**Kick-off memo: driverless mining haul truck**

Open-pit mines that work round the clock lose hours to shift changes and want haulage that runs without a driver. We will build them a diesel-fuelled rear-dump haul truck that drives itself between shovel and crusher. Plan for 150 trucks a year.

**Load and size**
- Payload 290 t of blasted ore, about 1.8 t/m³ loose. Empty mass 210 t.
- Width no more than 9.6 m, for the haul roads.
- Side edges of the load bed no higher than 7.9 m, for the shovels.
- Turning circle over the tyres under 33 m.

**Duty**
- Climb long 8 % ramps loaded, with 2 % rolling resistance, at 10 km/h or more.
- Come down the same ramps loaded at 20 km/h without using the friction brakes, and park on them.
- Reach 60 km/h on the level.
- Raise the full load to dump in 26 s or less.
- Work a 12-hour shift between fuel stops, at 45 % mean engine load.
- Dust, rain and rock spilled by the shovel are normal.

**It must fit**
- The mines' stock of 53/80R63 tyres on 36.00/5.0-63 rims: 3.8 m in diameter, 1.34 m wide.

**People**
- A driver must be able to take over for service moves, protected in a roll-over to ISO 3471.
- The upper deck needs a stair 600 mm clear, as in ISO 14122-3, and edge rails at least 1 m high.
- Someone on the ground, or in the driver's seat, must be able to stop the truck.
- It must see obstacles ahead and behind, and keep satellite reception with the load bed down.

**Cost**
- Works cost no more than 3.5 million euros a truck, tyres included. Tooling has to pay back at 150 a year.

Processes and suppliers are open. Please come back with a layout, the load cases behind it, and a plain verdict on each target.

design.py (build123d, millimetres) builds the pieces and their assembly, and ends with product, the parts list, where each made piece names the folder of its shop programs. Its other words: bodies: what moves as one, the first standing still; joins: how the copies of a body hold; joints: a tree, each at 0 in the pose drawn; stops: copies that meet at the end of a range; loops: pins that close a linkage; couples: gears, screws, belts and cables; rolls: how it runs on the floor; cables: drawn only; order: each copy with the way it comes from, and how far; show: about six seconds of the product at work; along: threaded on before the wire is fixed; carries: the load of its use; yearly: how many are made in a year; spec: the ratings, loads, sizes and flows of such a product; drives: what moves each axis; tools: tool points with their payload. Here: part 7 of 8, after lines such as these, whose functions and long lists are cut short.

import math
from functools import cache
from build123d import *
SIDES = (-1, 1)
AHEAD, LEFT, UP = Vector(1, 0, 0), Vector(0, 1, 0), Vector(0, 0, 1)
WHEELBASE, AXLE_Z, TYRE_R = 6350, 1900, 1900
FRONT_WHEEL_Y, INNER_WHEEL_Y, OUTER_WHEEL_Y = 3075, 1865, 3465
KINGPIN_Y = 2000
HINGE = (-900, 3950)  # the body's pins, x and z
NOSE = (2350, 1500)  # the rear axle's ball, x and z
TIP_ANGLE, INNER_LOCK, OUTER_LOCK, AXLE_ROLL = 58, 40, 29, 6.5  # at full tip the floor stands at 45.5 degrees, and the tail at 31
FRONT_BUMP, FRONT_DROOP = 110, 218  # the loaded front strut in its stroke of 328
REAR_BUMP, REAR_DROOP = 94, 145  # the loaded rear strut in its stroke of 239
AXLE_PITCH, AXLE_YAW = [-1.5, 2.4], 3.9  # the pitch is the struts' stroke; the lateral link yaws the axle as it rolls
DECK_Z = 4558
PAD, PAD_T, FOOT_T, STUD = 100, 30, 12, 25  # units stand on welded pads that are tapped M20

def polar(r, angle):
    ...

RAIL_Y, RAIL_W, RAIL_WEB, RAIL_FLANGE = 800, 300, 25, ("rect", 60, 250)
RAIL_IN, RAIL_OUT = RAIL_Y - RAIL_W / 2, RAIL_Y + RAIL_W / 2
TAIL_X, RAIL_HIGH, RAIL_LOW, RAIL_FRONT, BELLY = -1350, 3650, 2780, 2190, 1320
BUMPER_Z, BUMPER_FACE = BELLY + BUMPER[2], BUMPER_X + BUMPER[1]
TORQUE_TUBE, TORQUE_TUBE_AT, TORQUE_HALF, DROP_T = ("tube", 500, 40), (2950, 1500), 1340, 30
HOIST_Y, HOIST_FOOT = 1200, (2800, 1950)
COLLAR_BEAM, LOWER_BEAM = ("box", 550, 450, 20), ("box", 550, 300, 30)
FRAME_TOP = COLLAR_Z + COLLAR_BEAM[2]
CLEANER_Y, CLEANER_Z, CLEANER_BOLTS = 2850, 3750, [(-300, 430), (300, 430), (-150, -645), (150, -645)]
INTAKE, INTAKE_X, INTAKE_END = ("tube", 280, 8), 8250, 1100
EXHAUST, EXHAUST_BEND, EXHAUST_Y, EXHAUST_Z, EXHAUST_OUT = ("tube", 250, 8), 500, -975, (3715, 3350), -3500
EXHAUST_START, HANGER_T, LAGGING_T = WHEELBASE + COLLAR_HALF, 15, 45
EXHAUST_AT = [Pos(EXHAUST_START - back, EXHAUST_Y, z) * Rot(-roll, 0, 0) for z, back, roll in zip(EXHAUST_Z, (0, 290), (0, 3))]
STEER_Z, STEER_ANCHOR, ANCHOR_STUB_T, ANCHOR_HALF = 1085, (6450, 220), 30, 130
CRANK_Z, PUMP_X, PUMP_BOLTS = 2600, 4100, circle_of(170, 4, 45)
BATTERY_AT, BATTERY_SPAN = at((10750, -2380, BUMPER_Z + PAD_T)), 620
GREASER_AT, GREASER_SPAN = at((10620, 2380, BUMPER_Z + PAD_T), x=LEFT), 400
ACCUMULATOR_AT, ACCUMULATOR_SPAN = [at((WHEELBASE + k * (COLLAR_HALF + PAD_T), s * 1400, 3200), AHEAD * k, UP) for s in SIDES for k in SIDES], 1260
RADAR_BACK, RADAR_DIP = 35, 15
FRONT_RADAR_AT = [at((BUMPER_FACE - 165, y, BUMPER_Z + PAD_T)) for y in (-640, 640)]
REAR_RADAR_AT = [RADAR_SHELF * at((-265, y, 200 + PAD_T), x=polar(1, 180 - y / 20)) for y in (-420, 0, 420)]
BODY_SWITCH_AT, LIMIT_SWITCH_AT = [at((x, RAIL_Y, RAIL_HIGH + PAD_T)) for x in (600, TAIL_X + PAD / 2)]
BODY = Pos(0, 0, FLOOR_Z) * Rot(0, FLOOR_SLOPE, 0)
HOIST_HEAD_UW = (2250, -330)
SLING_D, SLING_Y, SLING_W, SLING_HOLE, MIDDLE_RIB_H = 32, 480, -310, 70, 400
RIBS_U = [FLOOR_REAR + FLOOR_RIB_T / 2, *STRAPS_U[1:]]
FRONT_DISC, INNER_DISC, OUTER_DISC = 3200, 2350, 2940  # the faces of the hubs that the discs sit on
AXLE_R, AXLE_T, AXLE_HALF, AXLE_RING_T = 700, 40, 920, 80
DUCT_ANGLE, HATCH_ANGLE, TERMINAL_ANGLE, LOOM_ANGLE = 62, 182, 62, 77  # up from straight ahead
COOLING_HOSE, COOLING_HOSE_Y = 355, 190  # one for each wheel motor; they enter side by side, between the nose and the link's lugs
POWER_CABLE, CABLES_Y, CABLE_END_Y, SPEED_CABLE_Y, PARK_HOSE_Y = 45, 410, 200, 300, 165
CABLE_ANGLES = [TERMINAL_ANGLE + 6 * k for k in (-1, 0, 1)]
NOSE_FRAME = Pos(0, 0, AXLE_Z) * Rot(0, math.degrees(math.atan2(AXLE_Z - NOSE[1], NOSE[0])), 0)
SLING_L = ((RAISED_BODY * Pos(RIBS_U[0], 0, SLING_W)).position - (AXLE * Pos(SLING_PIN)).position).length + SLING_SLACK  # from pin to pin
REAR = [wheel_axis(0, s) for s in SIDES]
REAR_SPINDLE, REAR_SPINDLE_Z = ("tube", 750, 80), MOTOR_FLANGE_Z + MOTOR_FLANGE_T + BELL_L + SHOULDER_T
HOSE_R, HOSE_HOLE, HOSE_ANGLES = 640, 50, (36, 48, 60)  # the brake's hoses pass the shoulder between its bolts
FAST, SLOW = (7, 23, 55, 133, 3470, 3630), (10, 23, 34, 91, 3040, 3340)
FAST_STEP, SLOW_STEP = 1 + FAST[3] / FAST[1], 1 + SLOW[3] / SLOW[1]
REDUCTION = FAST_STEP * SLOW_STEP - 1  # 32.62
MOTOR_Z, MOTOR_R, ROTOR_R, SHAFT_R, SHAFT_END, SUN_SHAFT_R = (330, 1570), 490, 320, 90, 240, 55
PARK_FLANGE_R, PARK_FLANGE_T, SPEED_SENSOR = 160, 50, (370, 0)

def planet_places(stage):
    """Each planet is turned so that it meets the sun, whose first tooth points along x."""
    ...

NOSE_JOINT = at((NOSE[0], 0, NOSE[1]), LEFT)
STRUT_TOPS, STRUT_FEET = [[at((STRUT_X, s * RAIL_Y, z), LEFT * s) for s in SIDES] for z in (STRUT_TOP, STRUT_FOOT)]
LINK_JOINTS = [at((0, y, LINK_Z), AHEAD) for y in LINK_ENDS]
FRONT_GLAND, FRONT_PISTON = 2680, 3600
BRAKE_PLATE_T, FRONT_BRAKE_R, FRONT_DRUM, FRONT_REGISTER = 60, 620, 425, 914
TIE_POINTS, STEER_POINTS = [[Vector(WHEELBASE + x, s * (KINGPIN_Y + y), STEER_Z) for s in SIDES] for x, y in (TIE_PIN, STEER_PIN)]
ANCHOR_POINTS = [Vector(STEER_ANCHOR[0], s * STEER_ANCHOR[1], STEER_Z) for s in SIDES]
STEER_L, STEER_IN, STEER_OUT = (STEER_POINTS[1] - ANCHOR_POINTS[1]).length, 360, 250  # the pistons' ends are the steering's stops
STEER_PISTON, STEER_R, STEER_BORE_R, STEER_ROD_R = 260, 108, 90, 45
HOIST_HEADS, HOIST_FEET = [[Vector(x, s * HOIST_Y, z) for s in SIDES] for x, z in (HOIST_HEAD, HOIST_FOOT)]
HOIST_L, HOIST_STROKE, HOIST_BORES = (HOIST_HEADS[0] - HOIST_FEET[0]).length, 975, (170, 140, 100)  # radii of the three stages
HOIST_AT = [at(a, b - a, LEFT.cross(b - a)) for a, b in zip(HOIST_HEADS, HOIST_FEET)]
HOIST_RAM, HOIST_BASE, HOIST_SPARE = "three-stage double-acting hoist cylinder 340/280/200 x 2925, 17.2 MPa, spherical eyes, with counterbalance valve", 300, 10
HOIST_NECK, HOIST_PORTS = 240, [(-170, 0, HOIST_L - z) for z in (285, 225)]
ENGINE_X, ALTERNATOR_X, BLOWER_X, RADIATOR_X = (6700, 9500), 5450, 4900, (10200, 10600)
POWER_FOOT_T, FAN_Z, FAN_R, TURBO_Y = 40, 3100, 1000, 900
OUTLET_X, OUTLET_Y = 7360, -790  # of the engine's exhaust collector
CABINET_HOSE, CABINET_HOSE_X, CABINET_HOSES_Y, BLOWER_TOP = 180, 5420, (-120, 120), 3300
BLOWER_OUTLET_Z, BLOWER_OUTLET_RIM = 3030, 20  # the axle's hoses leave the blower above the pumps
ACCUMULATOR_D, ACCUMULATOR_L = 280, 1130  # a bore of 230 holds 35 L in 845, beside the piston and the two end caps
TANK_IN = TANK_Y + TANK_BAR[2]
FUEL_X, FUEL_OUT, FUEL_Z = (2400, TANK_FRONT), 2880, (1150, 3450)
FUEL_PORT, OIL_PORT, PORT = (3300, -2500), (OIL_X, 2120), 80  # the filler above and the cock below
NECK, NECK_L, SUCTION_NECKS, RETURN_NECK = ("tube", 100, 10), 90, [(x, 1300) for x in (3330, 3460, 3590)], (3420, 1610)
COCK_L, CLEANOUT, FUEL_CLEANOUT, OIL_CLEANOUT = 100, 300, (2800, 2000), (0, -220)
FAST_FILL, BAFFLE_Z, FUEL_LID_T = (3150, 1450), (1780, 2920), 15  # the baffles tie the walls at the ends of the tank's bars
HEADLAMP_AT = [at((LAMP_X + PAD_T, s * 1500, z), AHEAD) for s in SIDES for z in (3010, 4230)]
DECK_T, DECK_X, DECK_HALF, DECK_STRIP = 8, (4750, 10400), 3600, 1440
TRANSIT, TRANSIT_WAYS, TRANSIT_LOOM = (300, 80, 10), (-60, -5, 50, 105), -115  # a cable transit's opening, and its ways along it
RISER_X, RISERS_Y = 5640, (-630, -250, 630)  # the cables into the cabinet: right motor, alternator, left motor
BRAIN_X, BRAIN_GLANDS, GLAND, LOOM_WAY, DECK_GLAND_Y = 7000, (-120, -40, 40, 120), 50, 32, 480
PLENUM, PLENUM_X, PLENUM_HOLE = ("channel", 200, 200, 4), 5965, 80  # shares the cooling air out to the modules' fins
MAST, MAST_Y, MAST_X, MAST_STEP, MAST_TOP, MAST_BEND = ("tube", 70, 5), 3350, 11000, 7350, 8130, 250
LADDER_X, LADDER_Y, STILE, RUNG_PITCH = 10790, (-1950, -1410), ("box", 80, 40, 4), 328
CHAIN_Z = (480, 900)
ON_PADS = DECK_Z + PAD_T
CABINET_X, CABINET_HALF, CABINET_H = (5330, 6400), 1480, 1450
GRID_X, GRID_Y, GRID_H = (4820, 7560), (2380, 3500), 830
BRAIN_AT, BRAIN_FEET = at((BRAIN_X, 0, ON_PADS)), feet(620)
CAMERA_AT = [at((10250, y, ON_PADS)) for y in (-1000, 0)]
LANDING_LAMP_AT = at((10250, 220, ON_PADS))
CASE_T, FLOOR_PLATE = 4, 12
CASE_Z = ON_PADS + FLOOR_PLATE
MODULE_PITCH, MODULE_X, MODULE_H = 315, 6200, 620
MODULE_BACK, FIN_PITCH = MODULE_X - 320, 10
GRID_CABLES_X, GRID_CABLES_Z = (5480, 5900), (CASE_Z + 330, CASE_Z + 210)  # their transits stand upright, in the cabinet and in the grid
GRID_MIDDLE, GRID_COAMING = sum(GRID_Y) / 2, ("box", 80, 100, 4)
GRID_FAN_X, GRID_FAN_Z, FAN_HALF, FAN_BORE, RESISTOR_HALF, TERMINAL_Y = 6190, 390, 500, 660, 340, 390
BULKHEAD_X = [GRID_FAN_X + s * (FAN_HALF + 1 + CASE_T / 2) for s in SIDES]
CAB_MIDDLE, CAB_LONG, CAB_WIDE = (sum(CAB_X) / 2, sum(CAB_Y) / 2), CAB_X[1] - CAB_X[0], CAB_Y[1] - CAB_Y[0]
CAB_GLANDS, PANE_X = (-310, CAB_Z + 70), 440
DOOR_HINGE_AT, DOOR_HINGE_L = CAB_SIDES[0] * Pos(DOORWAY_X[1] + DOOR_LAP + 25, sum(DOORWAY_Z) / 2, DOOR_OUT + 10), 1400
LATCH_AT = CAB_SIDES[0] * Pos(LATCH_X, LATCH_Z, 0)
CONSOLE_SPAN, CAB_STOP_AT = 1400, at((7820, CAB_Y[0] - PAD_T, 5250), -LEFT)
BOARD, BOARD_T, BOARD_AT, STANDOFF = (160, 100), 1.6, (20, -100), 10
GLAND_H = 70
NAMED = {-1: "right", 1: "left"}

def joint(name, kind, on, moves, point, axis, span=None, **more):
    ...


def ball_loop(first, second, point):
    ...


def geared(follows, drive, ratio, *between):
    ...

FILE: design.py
# The struts' gas carries the axle and the knuckles: the load sets where they stand.
JOINTS = [
    joint("tip", "hinge", "frame", "body", (HINGE[0], 0, HINGE[1]), -LEFT, [0, TIP_ANGLE]),
    joint("axle", "ball", "frame", "axle", NOSE_JOINT, AHEAD, {"tilt": [-AXLE_YAW, AXLE_YAW], "lean": AXLE_PITCH, "turn": [-AXLE_ROLL, AXLE_ROLL]}, holds_by="load"),
    joint("link", "ball", "frame", "link", LINK_JOINTS[1], LEFT),
    joint("tie rod", "ball", "left knuckle", "tie rod", TIE_POINTS[1], LEFT),
    joint("door", "hinge", "frame", "door", DOOR_HINGE_AT, UP, [0, 90], after={"latch": 90}, holds_by=["Latch lever-1", "Cab inner side-1"]),
    joint("latch", "hinge", "door", "latch", LATCH_AT, LEFT, [0, 90], holds_by=["Latch case-1", "Latch lever-1"]),
]
LOOPS = [ball_loop("link", "axle", LINK_JOINTS[0]), ball_loop("tie rod", "right knuckle", TIE_POINTS[0])]
COUPLES, DRIVES = [], []
for n, s in enumerate(SIDES, 1):
    it, k = NAMED[s], n - 1
    lock = sorted((s * INNER_LOCK, -s * OUTER_LOCK))
    hoist, ram = HOIST_FEET[k] - HOIST_HEADS[k], STEER_POINTS[k] - ANCHOR_POINTS[k]
    stages = [f"{it} {body}" for body in ("hoist barrel", "first stage", "second stage", "hoist rod")]
    JOINTS += [
        joint(f"{it} kingpin", "turn-slide", "frame", f"{it} knuckle", (WHEELBASE, s * KINGPIN_Y, FRONT_GLAND), UP, {"turn": lock, "slide": [-FRONT_DROOP, FRONT_BUMP]}, holds_by="load"),
        joint(f"{it} front wheel", "hinge", f"{it} knuckle", f"{it} front wheel", (WHEELBASE, s * FRONT_WHEEL_Y, AXLE_Z), LEFT),
        joint(f"{it} steering barrel", "ball", "frame", f"{it} steering barrel", ANCHOR_POINTS[k], ram),
        joint(f"{it} steering rod", "slide", f"{it} steering barrel", f"{it} steering rod", STEER_POINTS[k], ram, [-STEER_IN, STEER_OUT]),
        joint(f"{it} rear strut", "ball", "frame", f"{it} rear strut", STRUT_TOPS[k], UP),
        joint(f"{it} rear strut rod", "slide", f"{it} rear strut", f"{it} rear strut rod", STRUT_FEET[k], UP, [-REAR_DROOP, REAR_BUMP], holds_by="load"),
        joint(f"{it} hoist barrel", "ball", "body", stages[0], HOIST_HEADS[k], hoist),
        *[joint(outer, "slide", inner, outer, HOIST_HEADS[k], hoist, [-HOIST_SPARE, HOIST_STROKE]) for inner, outer in zip(stages, stages[1:])],
        *[joint(f"{it} {body}", "hinge", "axle", f"{it} {body}", (0, s * y, AXLE_Z), LEFT) for body, y in (("rear wheel", INNER_DISC), ("rotor", MOTOR_Z[1]), ("carrier", SLOW[4]))],
    ]
    LOOPS += [
        ball_loop(f"{it} steering rod", f"{it} knuckle", STEER_POINTS[k]),
        ball_loop(f"{it} rear strut rod", "axle", STRUT_FEET[k]),
        ball_loop(stages[3], "frame", HOIST_FEET[k]),
    ]
    # Both rings turn with the wheel, and the slow stage's carrier stands still. Turns are for one of the wheel.
    wheel, carrier = f"{it} rear wheel", 1 - SLOW_STEP
    for stage, name, on, ring, sun, piece, turns in ((SLOW, "Slow", "axle", 1, "carrier", "Turning carrier", carrier), (FAST, "Fast", f"{it} carrier", 1 - carrier, "rotor", "Sun shaft", -REDUCTION)):
        spin = ring * stage[3] / stage[2]
        for i, place in enumerate(planet_places(stage), 1):
            body = f"{it} {name.lower()} planet {i}"
            JOINTS.append(joint(body, "hinge", on, body, REAR[k] * place * Pos(0, 0, stage[4]), LEFT))
            COUPLES.append(geared(body, wheel, spin, f"{name} planet-{3 * k + i}", f"Ring gear-{n}"))
        COUPLES.append(geared(f"{it} {sun}", body, turns / spin, f"{piece}-{n}", f"{name} planet-{3 * n}"))
    DRIVES.append({"joint": wheel, "by": [f"Motor stator-{n}", f"Motor rotor-{n}"], "rated": 460000, "peak": 910000, "speed": 570, "brake": True})
DRIVES += [
    {"joint": "tip", "by": ["Hoist barrel-1", "Hoist rod-1"], "rated": 8900000, "peak": 8900000, "speed": TIP_ANGLE / 23, "brake": True},
    {"joint": "left kingpin.turn", "by": ["Steering barrel-2", "Steering rod-2"], "rated": 410000, "peak": 410000, "speed": 10, "brake": True},
]

# ---- Cables and hoses
# A lead under 25 is a loom with all its cores. Lugs, plugs, hose fittings, earth studs and cleats are left off, and looms that share a sleeve are drawn through each other
ORANGE, LOOM, HOSE, EARTH, BELLOWS, WIRE = "orange rubber", "black rubber", "#202020 rubber", "#8fae2a rubber", "stainless steel", "zinc steel"


def cable(d, finish, *points):
    """A run through points (x, y, z) on the frame, or (x, y, z, body); its corners are bent to four diameters, or to 3.2 if it is thick."""
    places, bodies = [Vector(*p[:3]) for p in points], [(*p[3:], "frame")[0] for p in points]
    ways = [(b - a).normalized() for a, b in zip(places, places[1:])]
    through = [(bodies[0], places[0], ways[0])]
    for body, place, before, after in zip(bodies[1:], places[1:], ways, ways[1:]):
        back = (3.2 if d > 100 else 4) * d * math.tan(math.radians(before.get_angle(after) / 2))
        through += [(body, place - before * back, before), (body, place + after * back, after)] if back > 1 else [(body, place, after)]
    through.append((bodies[-1], places[-1], ways[-1]))
    return {"d": d, "finish": finish, "through": [[body, [round(v, 1) for v in place], [round(v, 4) for v in way]] for body, place, way in through]}


def into_axle(angle, y, *radii):
    """Points on a ray of the rear axle; the first hangs from the frame."""
    return [(x, y, AXLE_Z + z, *["axle"] * (k > 0)) for k, (x, z) in enumerate(polar(r, angle) for r in radii)]


def from_board(plug):
    """From a plug on the interface board, out of a gland on the right and down through the deck."""
    x, y, gland = PLUGS[plug]
    start = BRAIN_AT.position + Vector(BOARD_AT[0] + x, BOARD_AT[1] + y, FLOOR_PLATE + STANDOFF + BOARD_T + PLUG_H)
    lane = BRAIN_X + BRAIN_GLANDS[gland]
    return onward([tuple(start)], (_, _, GLAND_Z + 100), (lane, -170, _), (_, _, GLAND_Z), (_, -DECK_GLAND_Y, _), (_, _, UNDER_DECK))


def from_computer(gland):
    return onward([(BRAIN_X + BRAIN_GLANDS[gland], 190, GLAND_Z)], (_, DECK_GLAND_Y, _), (_, _, UNDER_DECK))


def over_deck(x):
    return onward(from_computer(3)[:1], (_, 380, _), (7400, _, DECK_Z + 10), (x, _, _))


def forward(run, s, z):
    """On under the front beam, and down inside the hood."""
    return onward(run, (_, s * 850, _), (9300, _, _), (_, s * 985, _), (_, _, z))


def rearward(run, s, x):
    """On down beside the engine, ahead of its exhausts, and back along the inside of a rail."""
    run = onward(run, (7950, _, _), (_, s * 800, _), (_, _, 2260), (_, s * RAIL_RUN, _), (_, _, 2050), (max(x, 3900), _, _))
    return onward(run, (1800, _, 3000), (1200, s * TAIL_RUN, 3500), (x, _, _)) if x < 1200 else run


def to_controller(run):
    return onward(run, (_, 800, _), (_, _, 3800), (LOOM_X, _, _), (_, RISERS_Y[2], _), (_, _, 4800), (_, 890, _))


def from_controller(z):
    """Out of the drive controller, and down through the left transit."""
    return onward([(LOOM_X, 890, 4700)], (_, RISERS_Y[2], _), (_, _, z))


def brake_port(x):
    return onward([(x, -520, 2240)], (_, _, 1950))


def on_body(u, y, w):
    return (*(BODY * Pos(u, y, w)).position, "body")


def to_brake(angle, s):
    """Over the motor frame's flange, in beside its bell, and through its shoulder."""
    return [into_axle(angle, s * y, 0, r)[1] for y, r in ((800, 850), (1080, 800), (1300, HOSE_R), (REAR_SPINDLE_Z, HOSE_R))]


def brake_top(x):
    return AXLE_Z + math.sqrt(FRONT_BRAKE_R**2 - (WHEELBASE - x) ** 2)


def over_kingpin(d, run, k, s):
    """Hose k of a front brake. It leaves the rail pointing down, and hangs in a half loop to a leg that rises beside the boss and goes round it.
    The loop has 1250 of free hose, and its ends are never more than 950 apart."""
    r, (x, z) = LOOP_R[k], BRAKE_PORTS[k]
    back, inward = polar(r, LOOP_ANGLE)
    leg = [(WHEELBASE + back, s * (KINGPIN_Y + inward), LOOP_Z)]
    leg = onward(leg, (_, _, 2150), (WHEELBASE - r - 20, s * 2100, 2200), (x - 130, s * 2190, z), (x, s * 2420, _), (_, _, brake_top(x)))
    hanging = cable(d, HOSE, *onward(run, (_, _, 2290), (_, s * (RAIL_OUT + 80), _), (_, _, LOOP_Z)))
    return hanging | {"through": hanging["through"] + cable(d, HOSE, *[(*point, f"{NAMED[s]} knuckle") for point in leg])["through"]}


def onward(run, *points):
    """Goes on from a run's end; None keeps a coordinate."""
    for point in points:
        run = [*run, (*[old if new is None else new for old, new in zip(run[-1][:3], point)], *point[3:])]
    return run


_ = None
UNDER_DECK, GLAND_Z, RAIL_RUN, TAIL_RUN = 3975, ON_PADS + FLOOR_PLATE + GLAND_H, RAIL_IN - 35, RAIL_IN - 110
PLUG_H, LOOM_X, GRID_LANE = 7, RISER_X + TRANSIT_LOOM, TERMINAL_Y - GRID_MIDDLE
PLUGS = {"supply": (-60, 40, 0), "stop loop": (-31, 40, 1), "valves": (-20, -42, 3), "sensors": (42, 41, 2), "bus": (13, 41, 0)}  # x, y and gland
TO_BATTERY = [(10340, _, _), (_, BATTERY_AT.position.Y, _), (_, _, 1800), (10475, _, _)]
TO_CAB_STOP = [(_, 1160, _), (_, CAB_STOP_AT.position.Y - 30, CASE_Z + 80), (_, _, CAB_STOP_AT.position.Z - 45)]
GREASE_MAIN = onward([(10470, GREASER_AT.position.Y, 1740)], (10300, _, _), (_, _, 1540), (_, 1000, _), (9200, _, _), (_, _, 2260), (_, 600, _), (_, _, 2040), (3900, _, _))
STEER_LINE, (FRONT_LINE, REAR_LINE, PARK_LINE) = [(4900, -540, 1840), (4900, -540, 1950)], map(brake_port, (4730, 4570, 4490))
BRAKE_CHARGE = {-1: brake_port(4690), 1: brake_port(4610)}  # the right rear accumulator is the front circuit's, and the left one the rear circuit's
LOOP_R, LOOP_ANGLE, LOOP_Z, BRAKE_PORTS = (350, 400, 450), 226, 1900, [(6200, 2640), (6080, 2600), (5980, 2550)]
SLING_SAG = math.sqrt(SLING_L**2 - (RIBS_U[2] - RIBS_U[0]) ** 2) / 2
CONTROLLER_FACE, GATE_Z, RESISTOR_FACES = (5530, 1000), CASE_Z + 570, [x + s * (CASE_T / 2 + 1) for s, x in zip(SIDES, BULKHEAD_X)]
# Rails
#   1800 V three-phase, 640 A: alternator to rectifier, 3 cables of 300 mm2.
#   80 V, 150 A: the alternator's exciter winding to the drive controller's field exciter, and back to its field, in one loom.
#   2400 V link, 840 A: rectifier, capacitor, six phase modules and chopper, on the busbars.
#   1800 V three-phase, 900 A peak: three phase modules to each wheel motor, 3 cables of 300 mm2.
#   2400 V, 2 x 840 A: chopper to the two resistor banks, 2 cables of 300 mm2 to each; the grid's blower is tapped off one of them.
#   24 V, 140 A: engine's charging alternator and batteries; fused to starter, computer, drive controller, board and lamps.
#   24 V on the board, 2.5 A: steering and parking brake. Through the stop loop, 3.1 A: hoist, service brakes and drive enable. 5 V, 0.5 A: its controller and the sensors.
# Drivers and inputs
#   Wheel motors: phase modules, each with a gate loom from the drive controller, as has the chopper. It reads the two speed sensors, and propels only while Q8 enables it; it can always retard.
#   The drive controller also starts, governs and stops the engine, and sets the field.
#   Steering Q1, Q2 and hoist Q3, Q4: valve solenoids of 1 A. Front brakes Q5, rear brakes Q6 and parking brakes Q7 are released by current, so they apply without it.
#   The drive controller's standstill relay also feeds the parking brakes' solenoid, by a lead of its own, so they cannot apply until the motors have stopped.
#   The first contacts of both stop buttons lie in series in J2: they cut propulsion and hoist and apply the service brakes. The bumper's is reached from the ground.
#   Their second contacts lie in series in the engine's run loop, 24 V 3 A, which holds its fuel valve open and, through the engine's loom, the field contactor shut.
#   So a stop halts engine, fan, pumps and alternator, and the chopper drains the link. The truck steers on its accumulators until it stands; then the standstill relay drops the steering's isolator, which bleeds them.
#   The limit switch lies in series with the raise solenoid. Cabinet, grid, deck, axle, alternator and battery minus each have an earth strap.
#   Strut pressures, steering stroke, body switch and fuel level go to J4, the computer's CAN bus to J3.
#   Radars, scanner, cameras, antennas, lamps and displays: the computer. Radiator fan and cooling blower are driven by the engine.
# Oil
#   Tank, three cocks with strainers, pumps. The gear pumps feed the hoist valve through one filter, and through that valve the hoists or else the four brakes' cooling; it returns to the tank.
#   The piston pump feeds the steering valve and the brake valve through the other filter; they return through the hoist valve.
#   The two front accumulators are the steering's. Front and rear brakes each have a circuit and an accumulator of their own, and the parking brakes their own port.
#   The greaser feeds the frame's large pins and both ends of the hoists; the lines to the other pins are left off
CABLES = [
    *[cable(POWER_CABLE, ORANGE, *onward([(RISER_X + x, RISERS_Y[1], BLOWER_TOP)], (_, _, 5050 - x), (MODULE_BACK, _, _))) for x in TRANSIT_WAYS[:3]],

    *[cable(POWER_CABLE, ORANGE, *onward([(MODULE_BACK, MODULE_PITCH, GRID_CABLES_Z[0] + z)], (GRID_CABLES_X[0], _, _), (_, -1900, _), (GRID_CABLES_X[1], _, GRID_CABLES_Z[1] + z), (_, GRID_LANE, _), (RESISTOR_FACES[k < 2], _, _))) for k, z in enumerate(TRANSIT_WAYS)],
    cable(16, ORANGE, *onward([(RESISTOR_FACES[0], GRID_LANE, CASE_Z + 365)], (GRID_FAN_X, _, _), (_, 192 - GRID_MIDDLE, _))),
    # Field, gates, engine and standstill relay
    cable(25, ORANGE, *onward([(5440, 890, CASE_Z + 530)], (_, 700, _), (LOOM_X + 100, 400, _), (_, 0, _), (LOOM_X, RISERS_Y[1], _), (_, _, 3600), (5600, -150, 3450), (_, _, BLOWER_TOP))),
    *[cable(8, LOOM, *onward([(*CONTROLLER_FACE, GATE_Z)], (5780, _, _), (_, k * MODULE_PITCH - 60, _), (MODULE_BACK, _, _))) for k in (-4, -3, -2, 1, 2, 3, 4)],
    cable(10, LOOM, *onward(from_controller(3800), (_, 800, _), (6900, _, _), (_, _, 2700), (_, 400, _))),
    cable(6, LOOM, *onward(from_controller(3480), (4700, _, _), (_, -540, _), (_, _, 2460))),
    # The engine's run loop, through the second contact of each stop button, and the steering's isolator
    cable(8, LOOM, *onward([(8800, -330, 2150)], (_, -520, _), (9500, _, _), (9850, -1010, _), (_, _, 1470), (10310, _, _), (_, -1975, _), (_, _, 1295), (11250, _, _), (_, _, 1425))),
    cable(8, LOOM, *onward([(7000, -400, 2700)], (_, -720, _), (_, _, UNDER_DECK), (BRAIN_X + BRAIN_GLANDS[2], -DECK_GLAND_Y, _), (_, _, DECK_Z + 50), (7400, -400, DECK_Z + 10), (CAB_STOP_AT.position.X + 25, _, _), *TO_CAB_STOP)),
    cable(6, LOOM, *onward(from_controller(3480), (4700, _, _), (_, -590, _), (4870, _, 3200), (_, _, 1750))),
    # The body's slings, stowed, and the chains across the head of the ladder
    *[cable(SLING_D, WIRE, *[on_body(RIBS_U[k], s * SLING_Y, SLING_W - SLING_SAG * (k == 1)) for k in range(3)]) for s in SIDES],
    *[cable(8, WIRE, *[(LADDER_X, y - s * STILE[2] / 2, DECK_Z + z) for s, y in zip(SIDES, LADDER_Y)]) for z in CHAIN_Z],
    # Earth straps
    cable(16, EARTH, *onward([(6000, CABINET_HALF, CASE_Z + 100)], (_, 1600, _), (_, _, DECK_Z))),
    cable(16, EARTH, *onward([(6900, -GRID_Y[0], CASE_Z + 100)], (_, -2200, _), (_, _, DECK_Z))),
    cable(16, EARTH, *onward([(WHEELBASE + COLLAR_BEAM[1] / 2, 900, 4200)], (6750, _, _), (_, _, DECK_Z - DECK_T))),
    cable(16, EARTH, *onward([(5800, 575, CRANK_Z)], (_, RAIL_Y, _), (_, _, RAIL_FRONT))),
    cable(16, EARTH, *onward([(TORQUE_TUBE_AT[0], 200, 1750)], (_, _, 2000), (1700, _, 2150, "axle")), (*(NOSE_FRAME * Pos(1650, 200, 293)).position, "axle")),
    cable(25, EARTH, *onward([(10560, -2085, 1800)], (_, -1970, _), (_, _, BUMPER_Z))),
    # Cooling air, coolant, intake air and exhaust. The air hoses are wire-helix ducts, which stretch and bend with the axle
    *[cable(COOLING_HOSE, HOSE, (BLOWER_X, s * COOLING_HOSE_Y, BLOWER_OUTLET_Z), *into_axle(DUCT_ANGLE, s * COOLING_HOSE_Y, 0, 1430, AXLE_R - AXLE_T - 10)[1:]) for s in SIDES],
    *[cable(CABINET_HOSE, HOSE, *onward([(CABINET_HOSE_X, y, BLOWER_TOP)], (_, _, 3560), (PLENUM_X, _, 4105), (_, _, CASE_Z))) for y in CABINET_HOSES_Y],
    *[cable(110, HOSE, *onward([(9460, s * 260, start)], (_, s * 1150, end), (RADIATOR_X[0], _, _))) for s, start, end in ((1, 3250, 3900), (-1, 2880, 2350))],
    *[cable(INTAKE[1], HOSE, (INTAKE_X, s * TURBO_Y, CLEANER_Z), (INTAKE_X, s * INTAKE_END, CLEANER_Z)) for s in SIDES],
    *[cable(EXHAUST[1], BELLOWS, *onward([(OUTLET_X, OUTLET_Y, z)], (OUTLET_X - 180, _, _), (EXHAUST_START + 180, EXHAUST_Y, _), (p.position.X, _, _))) for z, p in zip(EXHAUST_Z, EXHAUST_AT)],
    # 24 V and signals
    cable(25, LOOM, *onward([(9000, -330, 2150)], (_, -560, _), (9500, _, _), (9850, -985, _), (_, _, 1500), *TO_BATTERY)),
    cable(8, LOOM, *onward(forward(from_board("supply"), -1, 1500), *TO_BATTERY)),
    cable(10, LOOM, *onward(forward(from_computer(0), -1, 1500), *TO_BATTERY)),
    cable(10, LOOM, *to_controller(from_computer(0))),
    cable(8, LOOM, *to_controller(from_board("valves"))),
    cable(6, LOOM, *onward(from_board("bus")[:1], (_, _, GLAND_Z), (_, 30, _))),
    cable(8, LOOM, *onward(forward(from_board("stop loop"), -1, 1500), (10340, _, _), (_, -1950, _), (_, _, 1295), (11250, _, _), (_, _, 1425))),
    cable(8, LOOM, *onward(from_board("stop loop")[:4], (_, -380, _), (7400, _, DECK_Z + 10), (CAB_STOP_AT.position.X, _, _), *TO_CAB_STOP)),
    cable(8, LOOM, *onward(over_deck(CAB_MIDDLE[0] + CAB_GLANDS[0] + BRAIN_GLANDS[2]), (_, 1100, _), (_, 1200, CAB_GLANDS[1]), (_, 1700, _), (8840, _, _))),
    cable(6, LOOM, *onward(forward(from_computer(1), 1, 1680), (10900, _, _), (_, 0, _), (11015, _, _))),
    cable(6, LOOM, *onward(forward(from_computer(1), 1, 1500), (10340, _, _), (_, 2380, _), (_, _, 1800), (10470, _, _))),
    *[cable(6, LOOM, *onward(over_deck(10150), (_, p.position.Y, _), (_, _, ON_PADS + 100), (10225, _, _))) for p in CAMERA_AT],
    cable(6, LOOM, *onward(over_deck(10150), (_, LANDING_LAMP_AT.position.Y, _), (_, _, ON_PADS + 60), (10225, _, _))),
    *[cable(6, LOOM, *onward(rearward(from_computer(2), 1, -1050), (_, p.position.Y, _)), tuple((p * Pos(RADAR_BACK, 0, 90)).position)) for p in REAR_RADAR_AT],
    cable(6, LOOM, *onward(rearward(from_board("sensors"), 1, 600), (_, _, 3800), (_, 780, _))),
    cable(8, LOOM, *onward(rearward(from_board("valves"), 1, -1050), (_, _, 3720), (LIMIT_SWITCH_AT.position.X, _, _), (_, RAIL_Y - 20, _))),
    cable(8, LOOM, *onward(rearward(from_board("valves"), -1, 4830), (_, -540, 2170), (_, _, 2350), (4760, _, _))),
    cable(6, LOOM, *onward(rearward(from_board("sensors"), -1, 3900), (FUEL_PORT[0] + 30, -570, 2120), (_, _, FUEL_Z[1] + 80), (_, FUEL_PORT[1] + 35, _))),
    cable(6, LOOM, *onward(rearward(from_board("sensors"), 1, 6700), (_, _, 1280), (6233, 843, 1280), (_, _, STEER_Z + STEER_R, "left steering barrel"))),
    # Fuel to the engine and back, inside the right rail and well above the tie rod
    cable(30, HOSE, *onward([(FAST_FILL[0] + 60, COCK_L / 2 - TANK_IN, FAST_FILL[1])], (3650, _, _), (_, -430, _), (_, _, 2085), (6950, _, _), (7050, -330, _))),
    cable(20, HOSE, *onward([(7200, -330, 2120)], (_, -570, _), (FUEL_PORT[0], _, _), (_, _, FUEL_Z[1] + 50), (_, FUEL_PORT[1] + 46, _))),
    # Oil to the pumps, on to the valves, and back
    *[cable(NECK[1], HOSE, *onward([(x, TANK_IN - NECK_L - COCK_L, z)], (_, 0, _), (port, _, CRANK_Z - r))) for (x, z), (port, r) in zip(SUCTION_NECKS, ((3400, 130), (3690, 160), (3940, 150)))],
    cable(75, HOSE, *onward([(3950, 540, 2280)], (_, _, 1700), (4700, _, _))),
    cable(40, HOSE, *onward([(3950, -500, 2280)], (_, _, 1640), (4700, _, _))),
    *[cable(25, HOSE, *onward([(x, -520, 2240)], (_, _, 1680 + 40 * k), (4700, _, _))) for k, x in enumerate((4385, 4425))],
    cable(40, HOSE, (4750, -470, 1700), (4750, 470, 1700)),
    cable(NECK[1], HOSE, *onward([(4700, 540, 1585)], (4500, _, _), (4100, 380, RETURN_NECK[1]), (RETURN_NECK[0], _, _), (_, TANK_IN - NECK_L - COCK_L, _))),
    cable(10, HOSE, *onward(GREASE_MAIN, (NOSE[0], _, _), (_, -230, _), (_, _, NOSE[1]), (_, -167, _))),
]
for n, s in enumerate(SIDES):
    it, stroke = NAMED[s], (STEER_POINTS[n] - ANCHOR_POINTS[n]).normalized()
    for k, (x, angle) in enumerate(zip(TRANSIT_WAYS[2::-1], CABLE_ANGLES)):
        run = onward([(MODULE_BACK, s * (2 + k) * MODULE_PITCH, CASE_Z + 300 + 60 * k)], (RISER_X + x, _, _), *[(_, s * RISERS_Y[2], CASE_Z + 150 + 60 * k)] * (k > 0), (_, _, UNDER_DECK))
        run = onward(run, (_, s * RAIL_RUN, 3300 + 55 * k), (2300, _, _), (1400, s * CABLES_Y, 3050 + 55 * k))
        CABLES.append(cable(POWER_CABLE, ORANGE, *run, *into_axle(angle, s * CABLES_Y, 1250, 800, 565), into_axle(angle, s * CABLE_END_Y, 0, 470)[1]))
    for k in (0, 1):  # the brakes' cooling oil, out and back
        port = onward([(4740 + 160 * k, 488, 1750)], (_, _, 1900 + 40 * k), *[(_, -400, _)] * (s < 0))
        rear = onward(port, (4400, s * 470, _), (3900, _, _), (2000, _, 2600 + 40 * k), (1100, _, _))
        CABLES.append(over_kingpin(32, onward(port, (5100, s * 570, _), (5560 + 50 * k, _, _)), 2 - k, s))
        CABLES.append(cable(32, HOSE, *rear, *to_brake(HOSE_ANGLES[1 + k], s)))
    CABLES += [
        cable(6, LOOM, *onward([(LOOM_X, 890, 4700)], (_, s * RISERS_Y[2], _), (_, _, 3480), (1400, _, _), (900, s * SPEED_CABLE_Y, 3400)), *into_axle(LOOM_ANGLE, s * SPEED_CABLE_Y, 1400, 800, 250), *[(x, s * SPEED_CABLE_Y, AXLE_Z, "axle") for x in (250, SPEED_SENSOR[0] - 17)]),
        cable(8, LOOM, *onward(rearward(from_board("valves"), s, 5010), (_, s * 540, 1950), (_, _, 1795 + s * 45))),
        cable(6, LOOM, *onward(from_board("sensors"), (_, s * KINGPIN_Y, _), (WHEELBASE + 260, _, _))),
        cable(6, LOOM, *onward(rearward(from_board("sensors"), s, -600), (_, _, 2650), (-850, s * 668, 2250, f"{it} rear strut"))),
        cable(6, LOOM, *onward(forward(from_computer(1), s, 1680), (10900, _, _), (_, s * 640, _), (FRONT_RADAR_AT[n].position.X + RADAR_BACK, _, _))),
        *[cable(6, LOOM, *onward(forward(from_computer(2), s, FRAME_TOP - 5)[:-1], (_, s * 1620, _), (_, _, FRAME_TOP - 5), (10545, _, _), (_, _, p.position.Z), (_, s * 1595, _))) for p in HEADLAMP_AT[2 * n : 2 * n + 2]],
        *[cable(6, LOOM, *onward(over_deck(10150), (_, s * 3270, _), (10000, _, ON_PADS + 40), (x, _, _), (_, s * y, _))) for x, y in ((9900, 3340), (8720, 3330))],
        cable(8, LOOM, *onward(over_deck(10150), (_, s * 3270, _), (10300, s * 3290, 4720), (10800, _, _), (MAST_X + 60, s * 3315, 5370), (_, _, MAST_TOP + PAD_T + 48))),
        cable(10, HOSE, *onward(GREASE_MAIN, (NOSE[0], _, _), (_, s * 1380, _), (HOIST_FOOT[0], _, HOIST_FOOT[1]), (_, s * 1337, _))),
        cable(10, HOSE, *onward(GREASE_MAIN, (1800, _, 3000), (1200, TAIL_RUN, 3530), (-250, _, _), (_, _, 3700), (_, s * 1005, _), (HINGE[0], _, HINGE[1]), (_, s * 967, _))),
        cable(10, HOSE, *onward(GREASE_MAIN, (1800, _, 3000), (1200, TAIL_RUN, 3530), (-250, _, _), (_, _, 3700), (_, s * 1020, _), (-750, _, 3900)), on_body(-500, s * 1040, -470), *[on_body(u, s * y, w) for u, y, w in ((1900, 1390, -470), (HOIST_HEAD_UW[0], 1390, HOIST_HEAD_UW[1]), (HOIST_HEAD_UW[0], 1337, HOIST_HEAD_UW[1]))]),
        # From the valves to cylinders, accumulators and brakes
        *[cable(54, HOSE, *onward([(4900 + 100 * k, 470, 1590)], (_, 220 + 60 * k, _), (4400, _, 1370 + 60 * k), (4020 + 30 * k, _, _), (_, s * HOIST_Y, _), (3800 + 70 * k, _, 1830 + 50 * k), (3320 + 70 * k, _, _), (_, _, 2430 + 85 * k), (*(HOIST_AT[n] * Pos(HOIST_PORTS[k])).position, f"{it} hoist rod"))) for k in (0, -1)],
        *[cable(25, HOSE, *onward([(5030, -470, 1640)], (_, -350, _), (_, _, 1450), (5880, s * 350, _), (6020, _, 1300), (*port[:2], _), (_, _, STEER_Z + STEER_R, f"{it} steering barrel"))) for port in (tuple(ANCHOR_POINTS[n] + stroke * run) for run in (260, 1050))],
        *[cable(20, HOSE, *onward(port, (5100, s * RAIL_RUN, 1960), (WHEELBASE + k * 430, _, _), (_, _, 2290), (_, s * 1400, _), (_, _, ACCUMULATOR_AT[0].position.Z - ACCUMULATOR_L / 2 - 30))) for k, port in zip(SIDES, (BRAKE_CHARGE[s], STEER_LINE))],
        over_kingpin(20, onward(FRONT_LINE, (5100, s * RAIL_RUN, 1960), (5700, _, _)), 0, s),
        cable(20, HOSE, *onward(REAR_LINE, (4250, s * 590, 1960), (3900, _, _), (2000, _, 2600), (1100, _, _)), *to_brake(HOSE_ANGLES[0], s)),
        cable(14, HOSE, *onward(PARK_LINE, (4250, s * 590, 1960), (3900, _, _), (2000, _, 2600), (900, s * 520, 3250)), *into_axle(LOOM_ANGLE, s * CABLES_Y, 1250, 800, 560), into_axle(LOOM_ANGLE, s * PARK_HOSE_Y, 0, 560)[1], *[(-300, s * PARK_HOSE_Y, z, "axle") for z in (2250, 2030)]),
    ]


# ---- Joins, by kind and by piece: "1-2" joins copy 1 of the first piece to copy 2 of the second. Welds are MAG fillets and butts; the bevels of the butts are not drawn
SEAMS = {
    "weld": {
        "Rail bottom rear": {"Rail bottom middle": "1-1 2-2", "Rail side tail": "1-1 1-2 2-3 2-4", "Rail side hump": "1-1 1-2 2-3 2-4", "Rail end": "1-1 2-2",
            "Strut top lug": "1-1 1-2 2-3 2-4"},
        "Rail bottom middle": {"Rail bottom front": "1-1 2-2", "Rail side hump": "1-1 1-2 2-3 2-4", "Rail side slope": "1-1 1-2 2-3 2-4", "Rail side collar": "1-1 1-2 2-3 2-4",
            "Rail side front": "1-1 1-2 2-3 2-4"},
        "Rail bottom front": {"Rail side front": "1-1 1-2 2-3 2-4", "Bumper": "1-1 2-1"},
        "Rail side tail": {"Rail side hump": "1-1 2-2 3-3 4-4", "Rail top rear": "1-1 2-1 3-2 4-2", "Rail end": "1-1 2-1 3-2 4-2", "Tail tube": "2-1 3-1",
            "Hinge lug": "1-2 2-1 3-3 4-4", "Link frame lug": "3-1 3-2", "Radar shelf": "2-1 3-1"},
        "Rail side hump": {"Rail side slope": "1-1 2-2 3-3 4-4", "Rail top rear": "1-1 2-1 3-2 4-2", "Drop plate": "1-1 2-2 3-3 4-4"},
        "Rail side slope": {"Rail side collar": "1-1 2-2 3-3 4-4", "Rail top rear": "1-1 2-1 3-2 4-2", "Rail top middle": "1-1 2-1 3-2 4-2", "Drop plate": "1-1 2-2 3-3 4-4",
            "Pump plate": "2-1 3-1", "Tank arm": "1-1 1-2 4-3 4-4", "Rail diaphragm": "1-1 2-1 3-2 4-2", "Frame pad": "2-17"},
        "Rail diaphragm": {"Rail bottom middle": "1-1 2-2"},
        "Collar diaphragm": {"Rail bottom middle": "1-1 2-1 3-2 4-2", "Rail side collar": "1-1 1-2 2-1 2-2 3-3 3-4 4-3 4-4"},
        "Rail side collar": {"Rail side front": "1-1 2-2 3-3 4-4", "Rail top middle": "1-1 2-1 3-2 4-2", "Lower beam": "2-1 3-1", "Collar face": "1-1 1-2 4-3 4-4",
            "Collar outer wrap": "1-1 4-2", "Frame pad": "2-7 2-8 2-18 3-5 3-6"},
        "Rail side front": {"Rail top middle": "1-1 2-1 3-2 4-2", "Rail top front": "1-1 2-1 3-2 4-2", "Bumper": "1-1 2-1 3-1 4-1", "Upright post": "1-1 4-2",
            "Upright inner plate": "1-1 4-2"},
        "Rail top rear": {"Rail top middle": "1-1 2-2", "Rail end": "1-1 2-2", "Hinge lug": "1-1 1-2 2-3 2-4", "Frame pad": "2-32 2-33"},
        "Rail top middle": {"Rail top front": "1-1 2-2", "Collar face": "1-1 1-2 2-3 2-4", "Collar inner wrap": "1-1 2-2"},
        "Rail top front": {"Bumper": "1-1 2-1"},
        "Tail tube": {"Radar shelf": "1-1"},
        "Lower beam": {"Anchor stub": "1-1 1-2"},
        "Bumper": {"Bumper end": "1-1 1-2", "Contact hanger": "1-1 1-2 1-3 1-4", "Grab socket": "1-1 1-2 1-3 1-4",
            "Frame pad": "1-1 1-2 1-3 1-4 1-19 1-20 1-21 1-22 1-23 1-24 1-31"},
        "Bumper end": {"Step stile": "1-1 1-2 2-3 2-4"},
        "Drop plate": {"Torque tube": "1-1 2-1 3-1 4-1"},
        "Nose lug": {"Nose gusset": "1-1 1-2 2-3 2-4", "Torque tube": "1-1 2-1", "Pin keeper": "1-1"},
        "Nose gusset": {"Torque tube": "1-1 2-1 3-1 4-1"},
        "Torque tube": {"Torque tube cap": "1-1 1-2", "Hoist foot lug": "1-1 1-2 1-3 1-4"},
        "Hoist foot lug": {"Pin keeper": "2-10 4-11"},
        "Hinge lug": {"Pin keeper": "2-2 4-3"},
        "Strut top lug": {"Pin keeper": "2-4 4-5"},
        "Link frame lug": {"Pin keeper": "1-9"},
        "Collar face": {"Collar inner wrap": "1-1 2-1 3-2 4-2", "Collar outer wrap": "1-1 2-1 3-2 4-2", "Strut pad": "1-1 2-1 3-2 4-2", "Collar beam": "1-1 2-1 3-1 4-1",
            "Frame pad": "1-9 1-10 2-11 2-12 3-13 3-14 4-15 4-16"},
        "Collar inner wrap": {"Collar beam": "1-1 2-1", "Exhaust hanger": "1-1 1-2"},
        "Collar outer wrap": {"Strut pad": "1-1 2-2"},
        "Strut pad": {"Collar beam": "1-1 2-1"},
        "Collar beam": {"Exhaust hanger": "1-1 1-2", "Girder stub": "1-1 1-2"},
        "Cab girder": {"Girder stub": "1-1 1-2", "Girder span": "1-1 1-2", "Girder plate": "1-1 1-2 1-3 1-4 1-5"},
        "Girder stub": {"Girder plate": "1-1 1-2 2-3 2-4"},
        "Girder span": {"Girder plate": "1-1 1-2 2-3 2-4", "Front beam": "1-1 2-2"},
        "Upright post": {"Front beam": "1-1 2-2", "Upright inner plate": "1-1 2-2"},
        "Front beam": {"Front beam": "1-2", "Upright inner plate": "1-1 2-2", "Upright wing": "1-1 2-2"},
        "Upright inner plate": {"Upright wing": "1-1 2-2"},
        "Upright wing": {"Intake stub": "1-1 2-2"},
        "Intake stub": {"Intake pipe": "1-1 2-2"},
        "Exhaust hanger": {"Exhaust pipe": "1-1 1-2 2-1 2-2"},
        "Anchor stub": {"Anchor plate": "1-1 1-2 2-1 2-2"},
        "Anchor plate": {"Pin keeper": "2-14 2-15"},
        "Tank arm": {"Tank plate": "1-1 2-1 3-2 4-2"},
        "Sensor cheek": {"Sensor floor": "1-1 2-1", "Sensor mask": "1-1 2-1", "Sensor visor": "1-1 2-1", "Sensor foot": "1-1 2-2"},
        "Sensor floor": {"Sensor mask": "1-1"},
        "Sensor mask": {"Sensor visor": "1-1"},
        "Contact hanger": {"Contact bar": "1-1 2-1 3-1 4-1"},
        "Step stile": {"Step tread": "1-1 1-2 1-3 1-4 2-1 2-2 2-3 2-4 3-5 3-6 3-7 3-8 4-5 4-6 4-7 4-8"},
        "Grab socket": {"Grab hoop": "1-1 2-1 3-2 4-2 5-3 6-3 7-4 8-4", "Landing": "5-1 6-1 7-1 8-1"},
        "Grab hoop": {"Grab rail": "1-1 2-2 3-3 4-4"},
        "Grab rail": {"Baluster": "5-1 5-2 6-3 6-4 7-4 7-5"},
        "Radar shelf": {"Frame pad": "1-25 1-26 1-27 1-28 1-29 1-30"},
        "Sill": {"Sill cap": "1-1 1-2 2-3 2-4", "Middle rib": "1-1 1-2 1-3 1-4 1-5 2-1 2-2 2-3 2-4 2-5", "Floor rib": "1-1 1-2 1-3 1-4 1-5 2-6 2-7 2-8 2-9 2-10",
            "Floor plate": "1-2 1-3 1-7 1-8 2-3 2-4 2-8 2-9", "Hinge ear": "1-1 2-2", "Rest cheek": "1-1 1-2 2-3 2-4",
            "Sill diaphragm": "1-1 1-2 1-3 1-4 1-5 1-6 1-7 2-8 2-9 2-10 2-11 2-12 2-13 2-14"},
        "Sill cap": {"Middle rib": "1-1 3-1", "Floor rib": "1-1 3-6", "Floor plate": "1-2 1-3 2-7 2-8 3-3 3-4 4-8 4-9", "Tail rib": "1-1 1-2 3-3 3-4", "Knee rib": "2-1 4-3"},
        "Middle rib": {"Floor plate": "1-3 2-3 3-3 4-8 5-8"},
        "Floor rib": {"Floor plate": "1-1 1-2 2-1 2-2 3-1 3-2 4-6 4-7 5-6 5-7 6-4 6-5 7-4 7-5 8-4 8-5 9-9 9-10 10-9 10-10", "Strap": "1-1 2-2 3-3 4-4 5-5 6-6 7-7 8-8 9-9 10-10",
            "Hoist head lug": "4-1 4-2 5-1 5-2 9-3 9-4 10-3 10-4"},
        "Floor plate": {"Floor plate": "1-2 1-6 2-3 2-7 3-4 3-8 4-5 4-9 5-10 6-7 7-8 8-9 9-10", "Tail plate": "1-1 2-1 2-2 3-3 4-4 4-5 5-5", "Tail edge plate": "1-1 5-2",
            "Front curve": "6-1 7-2 8-3 9-4 10-5", "Side curve": "1-1 1-2 1-3 5-5 5-6 5-7 6-3 6-4 10-7 10-8", "Body corner": "6-1 10-2", "Hoist head lug": "7-1 7-2 9-3 9-4",
            "Flap post": "6-2 7-1 9-3 10-4"},
        "Tail rib": {"Tail plate": "1-2 2-2 3-4 4-4"},
        "Tail plate": {"Tail plate": "1-2 2-3 3-4 4-5", "Tail edge plate": "1-1 5-2"},
        "Tail edge plate": {"Tail horn right": "1-1", "Tail horn left": "2-1", "Prop lug": "1-1 1-2 2-3 2-4"},
        "Front curve": {"Front curve": "1-2 2-3 3-4 4-5", "Body corner": "1-1 5-2", "Wall middle plate": "3-1", "Wall inner plate": "2-1 4-2", "Wall outer plate": "1-1 5-2",
            "Knee rib": "1-2 2-1 4-3 5-4"},
        "Side curve": {"Side curve": "1-2 2-3 3-4 5-6 6-7 7-8", "Body corner": "4-1 8-2", "Tail horn right": "1-1", "Tail horn left": "5-1",
            "Strap": "1-1 1-2 2-2 2-3 3-3 3-4 4-4 4-5 5-6 5-7 6-7 6-8 7-8 7-9 8-9 8-10", "Lower side rear": "2-1 3-1 6-2 7-2", "Lower side front": "3-1 4-1 7-2 8-2",
            "Upper side tail": "1-1 2-1 5-2 6-2", "Upper side middle": "2-1 6-2"},
        "Body corner": {"Strap": "1-5 2-10", "Wall outer plate": "1-1 2-2", "Corner cap": "1-1 2-2", "Lower side front": "1-1 2-2"},
        "Tail horn right": {"Strap": "1-1", "Horn strap": "1-1", "Upper side tail": "1-1"},
        "Tail horn left": {"Strap": "1-6", "Horn strap": "1-2", "Upper side tail": "1-2"},
        "Wall middle plate": {"Wall inner plate": "1-1 1-2", "Canopy plate": "1-2"},
        "Wall inner plate": {"Wall outer plate": "1-1 2-2", "Wall rib": "1-1 2-3", "Inner haunch": "1-1 2-2", "Canopy plate": "1-1 1-2 2-2 2-3"},
        "Wall outer plate": {"Corner plate": "1-1 2-2", "Wall rib": "1-2 2-4", "Outer haunch": "1-1 2-2", "Canopy plate": "1-1 2-3"},
        "Corner cap": {"Corner plate": "1-1 2-2", "Lower side front": "1-1 2-2"},
        "Corner plate": {"Lower side front": "1-1 2-2"},
        "Lower side rear": {"Lower side front": "1-1 2-2", "Crease bar": "1-1 2-2"},
        "Lower side front": {"Crease bar": "1-1 2-2"},
        "Crease bar": {"Upper side middle": "1-1 2-2", "Upper side front": "1-1 2-2"},
        "Upper side tail": {"Upper side middle": "1-1 2-2", "Top rail": "1-1 2-3", "End rail": "1-1 2-2", "Lifting eye": "1-1 2-3"},
        "Upper side middle": {"Upper side front": "1-1 2-2", "Top rail": "1-1 1-2 2-3 2-4"},
        "Upper side front": {"Wing root": "1-1 2-2", "Top rail": "1-2 2-4", "Lifting eye": "1-2 2-4", "Canopy plate": "1-1 2-3", "Canopy ear": "1-1 2-2"},
        "Wing root": {"Wing tip": "1-1 2-2", "Canopy plate": "1-1 1-4 1-7 2-3 2-6 2-9"},
        "Wing tip": {"Canopy plate": "1-7 1-10 2-9 2-12", "Fascia end": "1-1 2-2"},
        "Top rail": {"Top rail": "1-2 3-4", "Rail bracket": "1-1 3-2"},
        "Knee rib": {"Wall rib": "1-1 2-2 3-3 4-4"},
        "Wall rib": {"Inner haunch": "1-1 3-2", "Outer haunch": "2-1 4-2"},
        "Inner haunch": {"Canopy rib": "1-1 2-3", "Canopy plate": "1-2 1-5 2-2 2-5"},
        "Outer haunch": {"Canopy rib": "1-2 2-4", "Canopy plate": "1-1 1-4 2-3 2-6"},
        "Canopy rib": {"Canopy plate": "1-5 1-8 1-11 2-4 2-7 2-10 3-5 3-8 3-11 4-6 4-9 4-12", "Fascia middle": "1-1 3-1", "Fascia end": "2-1 4-2"},
        "Canopy plate": {"Canopy plate": "1-2 1-4 2-3 2-5 3-6 4-5 4-7 5-6 5-8 6-9 7-8 7-10 8-9 8-11 9-12 10-11 11-12", "Canopy ear": "1-1 3-2", "Fascia middle": "11-1",
            "Fascia end": "10-1 12-2"},
        "Fascia middle": {"Fascia end": "1-1 1-2"},
        "Fascia end": {"Number panel": "1-1 2-2"},
        "Hoist head lug": {"Pin keeper": "2-12 4-13"},
        "Rest cheek": {"Rest plate": "1-1 2-1 3-2 4-2"},
        "Flap post": {"Flap bar": "1-1 2-1 3-2 4-2"},
        "Flap bar": {"Fender": "1-1 2-2"},
        "Axle bottom shell": {"Axle rear shell": "1-1", "Axle top shell": "1-1", "Axle ring": "1-1 1-2", "Nose deck": "1-2", "Nose cheek": "1-1 1-2",
            "Strut foot lug": "1-1 1-2 1-3 1-4"},
        "Axle rear shell": {"Axle top shell": "1-1", "Axle ring": "1-1 1-2", "Strut foot lug": "1-1 1-2 1-3 1-4", "Sling lug": "1-1 1-2"},
        "Axle top shell": {"Axle ring": "1-1 1-2", "Nose deck": "1-1", "Nose cheek": "1-1 1-2", "Link axle lug": "1-1 1-2"},
        "Nose deck": {"Nose cheek": "1-1 1-2 2-1 2-2", "Nose end": "1-1 2-1"},
        "Nose cheek": {"Nose end": "1-1 2-1"},
        "Nose end": {"Nose eye": "1-1", "Eye gusset": "1-1 1-2 1-3 1-4"},
        "Nose eye": {"Eye gusset": "1-1 1-2 1-3 1-4"},
        "Strut foot lug": {"Pin keeper": "1-6 3-7"},
        "Link axle lug": {"Pin keeper": "1-8"},
        "Motor frame flange": {"Motor frame pilot": "1-1 2-2", "Motor frame bell": "1-1 1-2 2-3 2-4"},
        "Motor frame bell": {"Motor frame bell": "1-2 3-4", "Motor frame shoulder": "1-1 2-1 3-2 4-2"},
        "Motor frame shoulder": {"Rear spindle": "1-1 2-2"},
        "Link bar": {"Link eye": "1-1 1-2"},
        "Front spindle": {"Brake plate": "1-1 2-2"},
        "Steering arm": {"Pin keeper": "1-16 1-18 3-17 3-19"},
        "Tie tube": {"Tie adjuster": "1-1", "Tie plug": "1-1"},
        "Tie plug": {"Tie eye": "1-1"},
        "Tie adjuster": {"Tie eye": "1-2"},
        "Subframe rail right": {"Subframe tie": "1-1 1-2 1-3 1-4"},
        "Subframe rail left": {"Subframe tie": "1-1 1-2 1-3 1-4"},
        "Fuel tank lid": {"Fuel tank side": "1-1 1-2 2-1 2-2 3-1 3-2 4-1 4-2", "Fuel tank end": "1-1 1-2 2-1 2-2 3-1 3-2 4-1 4-2", "Tank filler": "2-1", "Tank cock": "1-1",
            "Tank cleanout": "1-1 2-2"},

        "Fuel tank side": {"Fuel tank end": "1-1 1-2 2-1 2-2", "Fuel tank stile": "2-1 2-2", "Fuel tank rib": "2-1 2-2", "Tank bar": "1-1 1-2", "Tank cock": "1-3",
            "Fast fill": "2-1", "Trim bar": "2-1 2-2 2-3"},
        "Fuel tank stile": {"Fuel tank rib": "1-1 1-2 2-1 2-2"},
        "Oil tank shell": {"Oil tank neck": "1-1 1-2 1-3 1-4", "Oil tank lid": "1-1 1-2", "Tank bar": "1-3 1-4"},
        "Oil tank neck": {"Tank cock": "1-4 2-5 3-6 4-7"},
        "Oil tank lid": {"Tank filler": "2-2", "Tank cock": "1-2", "Tank cleanout": "1-3 2-4"},
        "Hood side": {"Hood flange": "1-1 2-2", "Lamp panel": "1-1 2-2"},
        "Lamp panel": {"Hood foot": "1-1 2-2", "Grille post": "1-1 2-2", "Lamp pad": "1-1 1-2 2-3 2-4"},
        "Grille post": {"Grille bar": "1-1 1-2 1-3 2-1 2-2 2-3", "Grille": "1-1 2-2"},
        "Grille bar": {"Grille": "1-1 1-2 2-1 2-2 3-1 3-2"},
        "Grille": {"Grille": "1-2"},
        "Collar channel": {"Collar channel": "1-2", "Long stringer": "1-1 1-2 2-3 2-4", "Short stringer": "1-1 2-2 2-5", "Rear bearer": "2-1 2-2", "Deck edge": "1-1 2-2", "Deck plate": "1-1 2-2",
            "Deck access plate": "1-1 2-2", "Deck way plate": "1-1 2-1"},
        "Upright channel": {"Upright channel": "1-2", "Long stringer": "1-5 1-6 2-7 2-8", "Short stringer": "1-3 2-4", "Deck edge": "1-1 2-2", "Deck plate": "1-3 2-3",
            "Middle bearer": "2-1 2-2", "Front bearer": "2-1 2-2", "Deck access plate": "1-3 1-4 2-5 2-6"},
        "Deck beam": {"Deck beam": "1-2 3-4 5-6", "Long stringer": "1-1 1-2 2-3 2-4 5-5 5-6 6-7 6-8", "Short stringer": "3-1 3-3 4-2 4-4 4-5",
            "Rear bearer": "4-1 4-2", "Middle bearer": "4-1 4-2", "Front bearer": "6-1 6-2",
            "Deck edge": "1-1 2-2 3-1 4-2 5-1 6-2", "Deck plate": "1-1 2-2 3-1 3-3 4-2 4-3 5-3 6-3", "Deck access plate": "1-1 2-2 3-1 3-3 3-4 4-2 4-5 4-6 5-3 5-4 6-5 6-6",
            "Deck way plate": "1-1 2-1 3-1 4-1", "Landing bracket": "5-1 5-2 5-3 6-3 6-4", "Mast": "5-1 6-2"},
        "Long stringer": {"Deck plate": "2-1 4-2", "Deck access plate": "1-1 3-2 5-4 6-3 7-5 8-6"},
        "Short stringer": {"Deck plate": "1-1 2-2", "Deck access plate": "3-3 4-6 5-2"},
        "Rear bearer": {"Deck plate": "2-2", "Deck access plate": "1-2"},
        "Middle bearer": {"Deck access plate": "1-5 2-6"},
        "Front bearer": {"Deck access plate": "1-5 2-6"},
        "Deck edge": {"Deck lip": "1-1 2-2", "Deck plate": "1-1 2-2", "Deck access plate": "1-3 2-6"},
        "Deck plate": {"Deck access plate": "1-1 1-3 2-2 2-6 3-4 3-5", "Deck way plate": "3-1", "Hood top": "3-1", "Rail socket": "1-5 2-10 2-11 2-12 2-21 3-17",
            "Toe board": "1-3 2-6 2-7 2-13 3-10 3-11", "Deck pad": "1-5 1-6 1-7 1-8 3-21 3-22 3-33", "Cab foot": "2-2"},
        "Deck access plate": {"Deck access plate": "1-4 2-5 3-4 5-6", "Deck way plate": "1-1 2-1", "Hood top": "5-1", "Landing": "4-1",
            "Rail socket": "1-6 2-19 2-20 3-1 3-7 3-8 3-9 4-2 4-16 5-3 5-18 6-4 6-13 6-14 6-15", "Toe board": "1-3 2-12 3-1 3-4 3-5 4-1 4-10 5-2 5-11 6-2 6-8 6-9",
            "Front stay": "3-1 6-2", "Cab foot": "2-1 5-1 5-3 6-2 6-4",
            "Deck pad": "1-1 1-3 2-2 2-4 3-11 3-12 3-15 3-16 3-23 3-24 4-19 4-20 6-13 6-14 6-17 6-18 6-25 6-26"},
        "Deck way plate": {"Air duct": "1-1", "Deck pad": "1-9 1-10"},
        "Air duct": {"Deck pad": "1-29 1-30 1-31 1-32"},
        "Hood top": {"Landing": "1-1", "Landing bracket": "1-3 1-4"},
        "Landing": {"Landing bracket": "1-1 1-2", "Stair stringer": "1-1 1-2", "Stair rail": "1-1", "Ladder stile": "1-1 1-2"},
        "Stair foot": {"Stair stringer": "1-1 1-2", "Stair post": "1-1"},
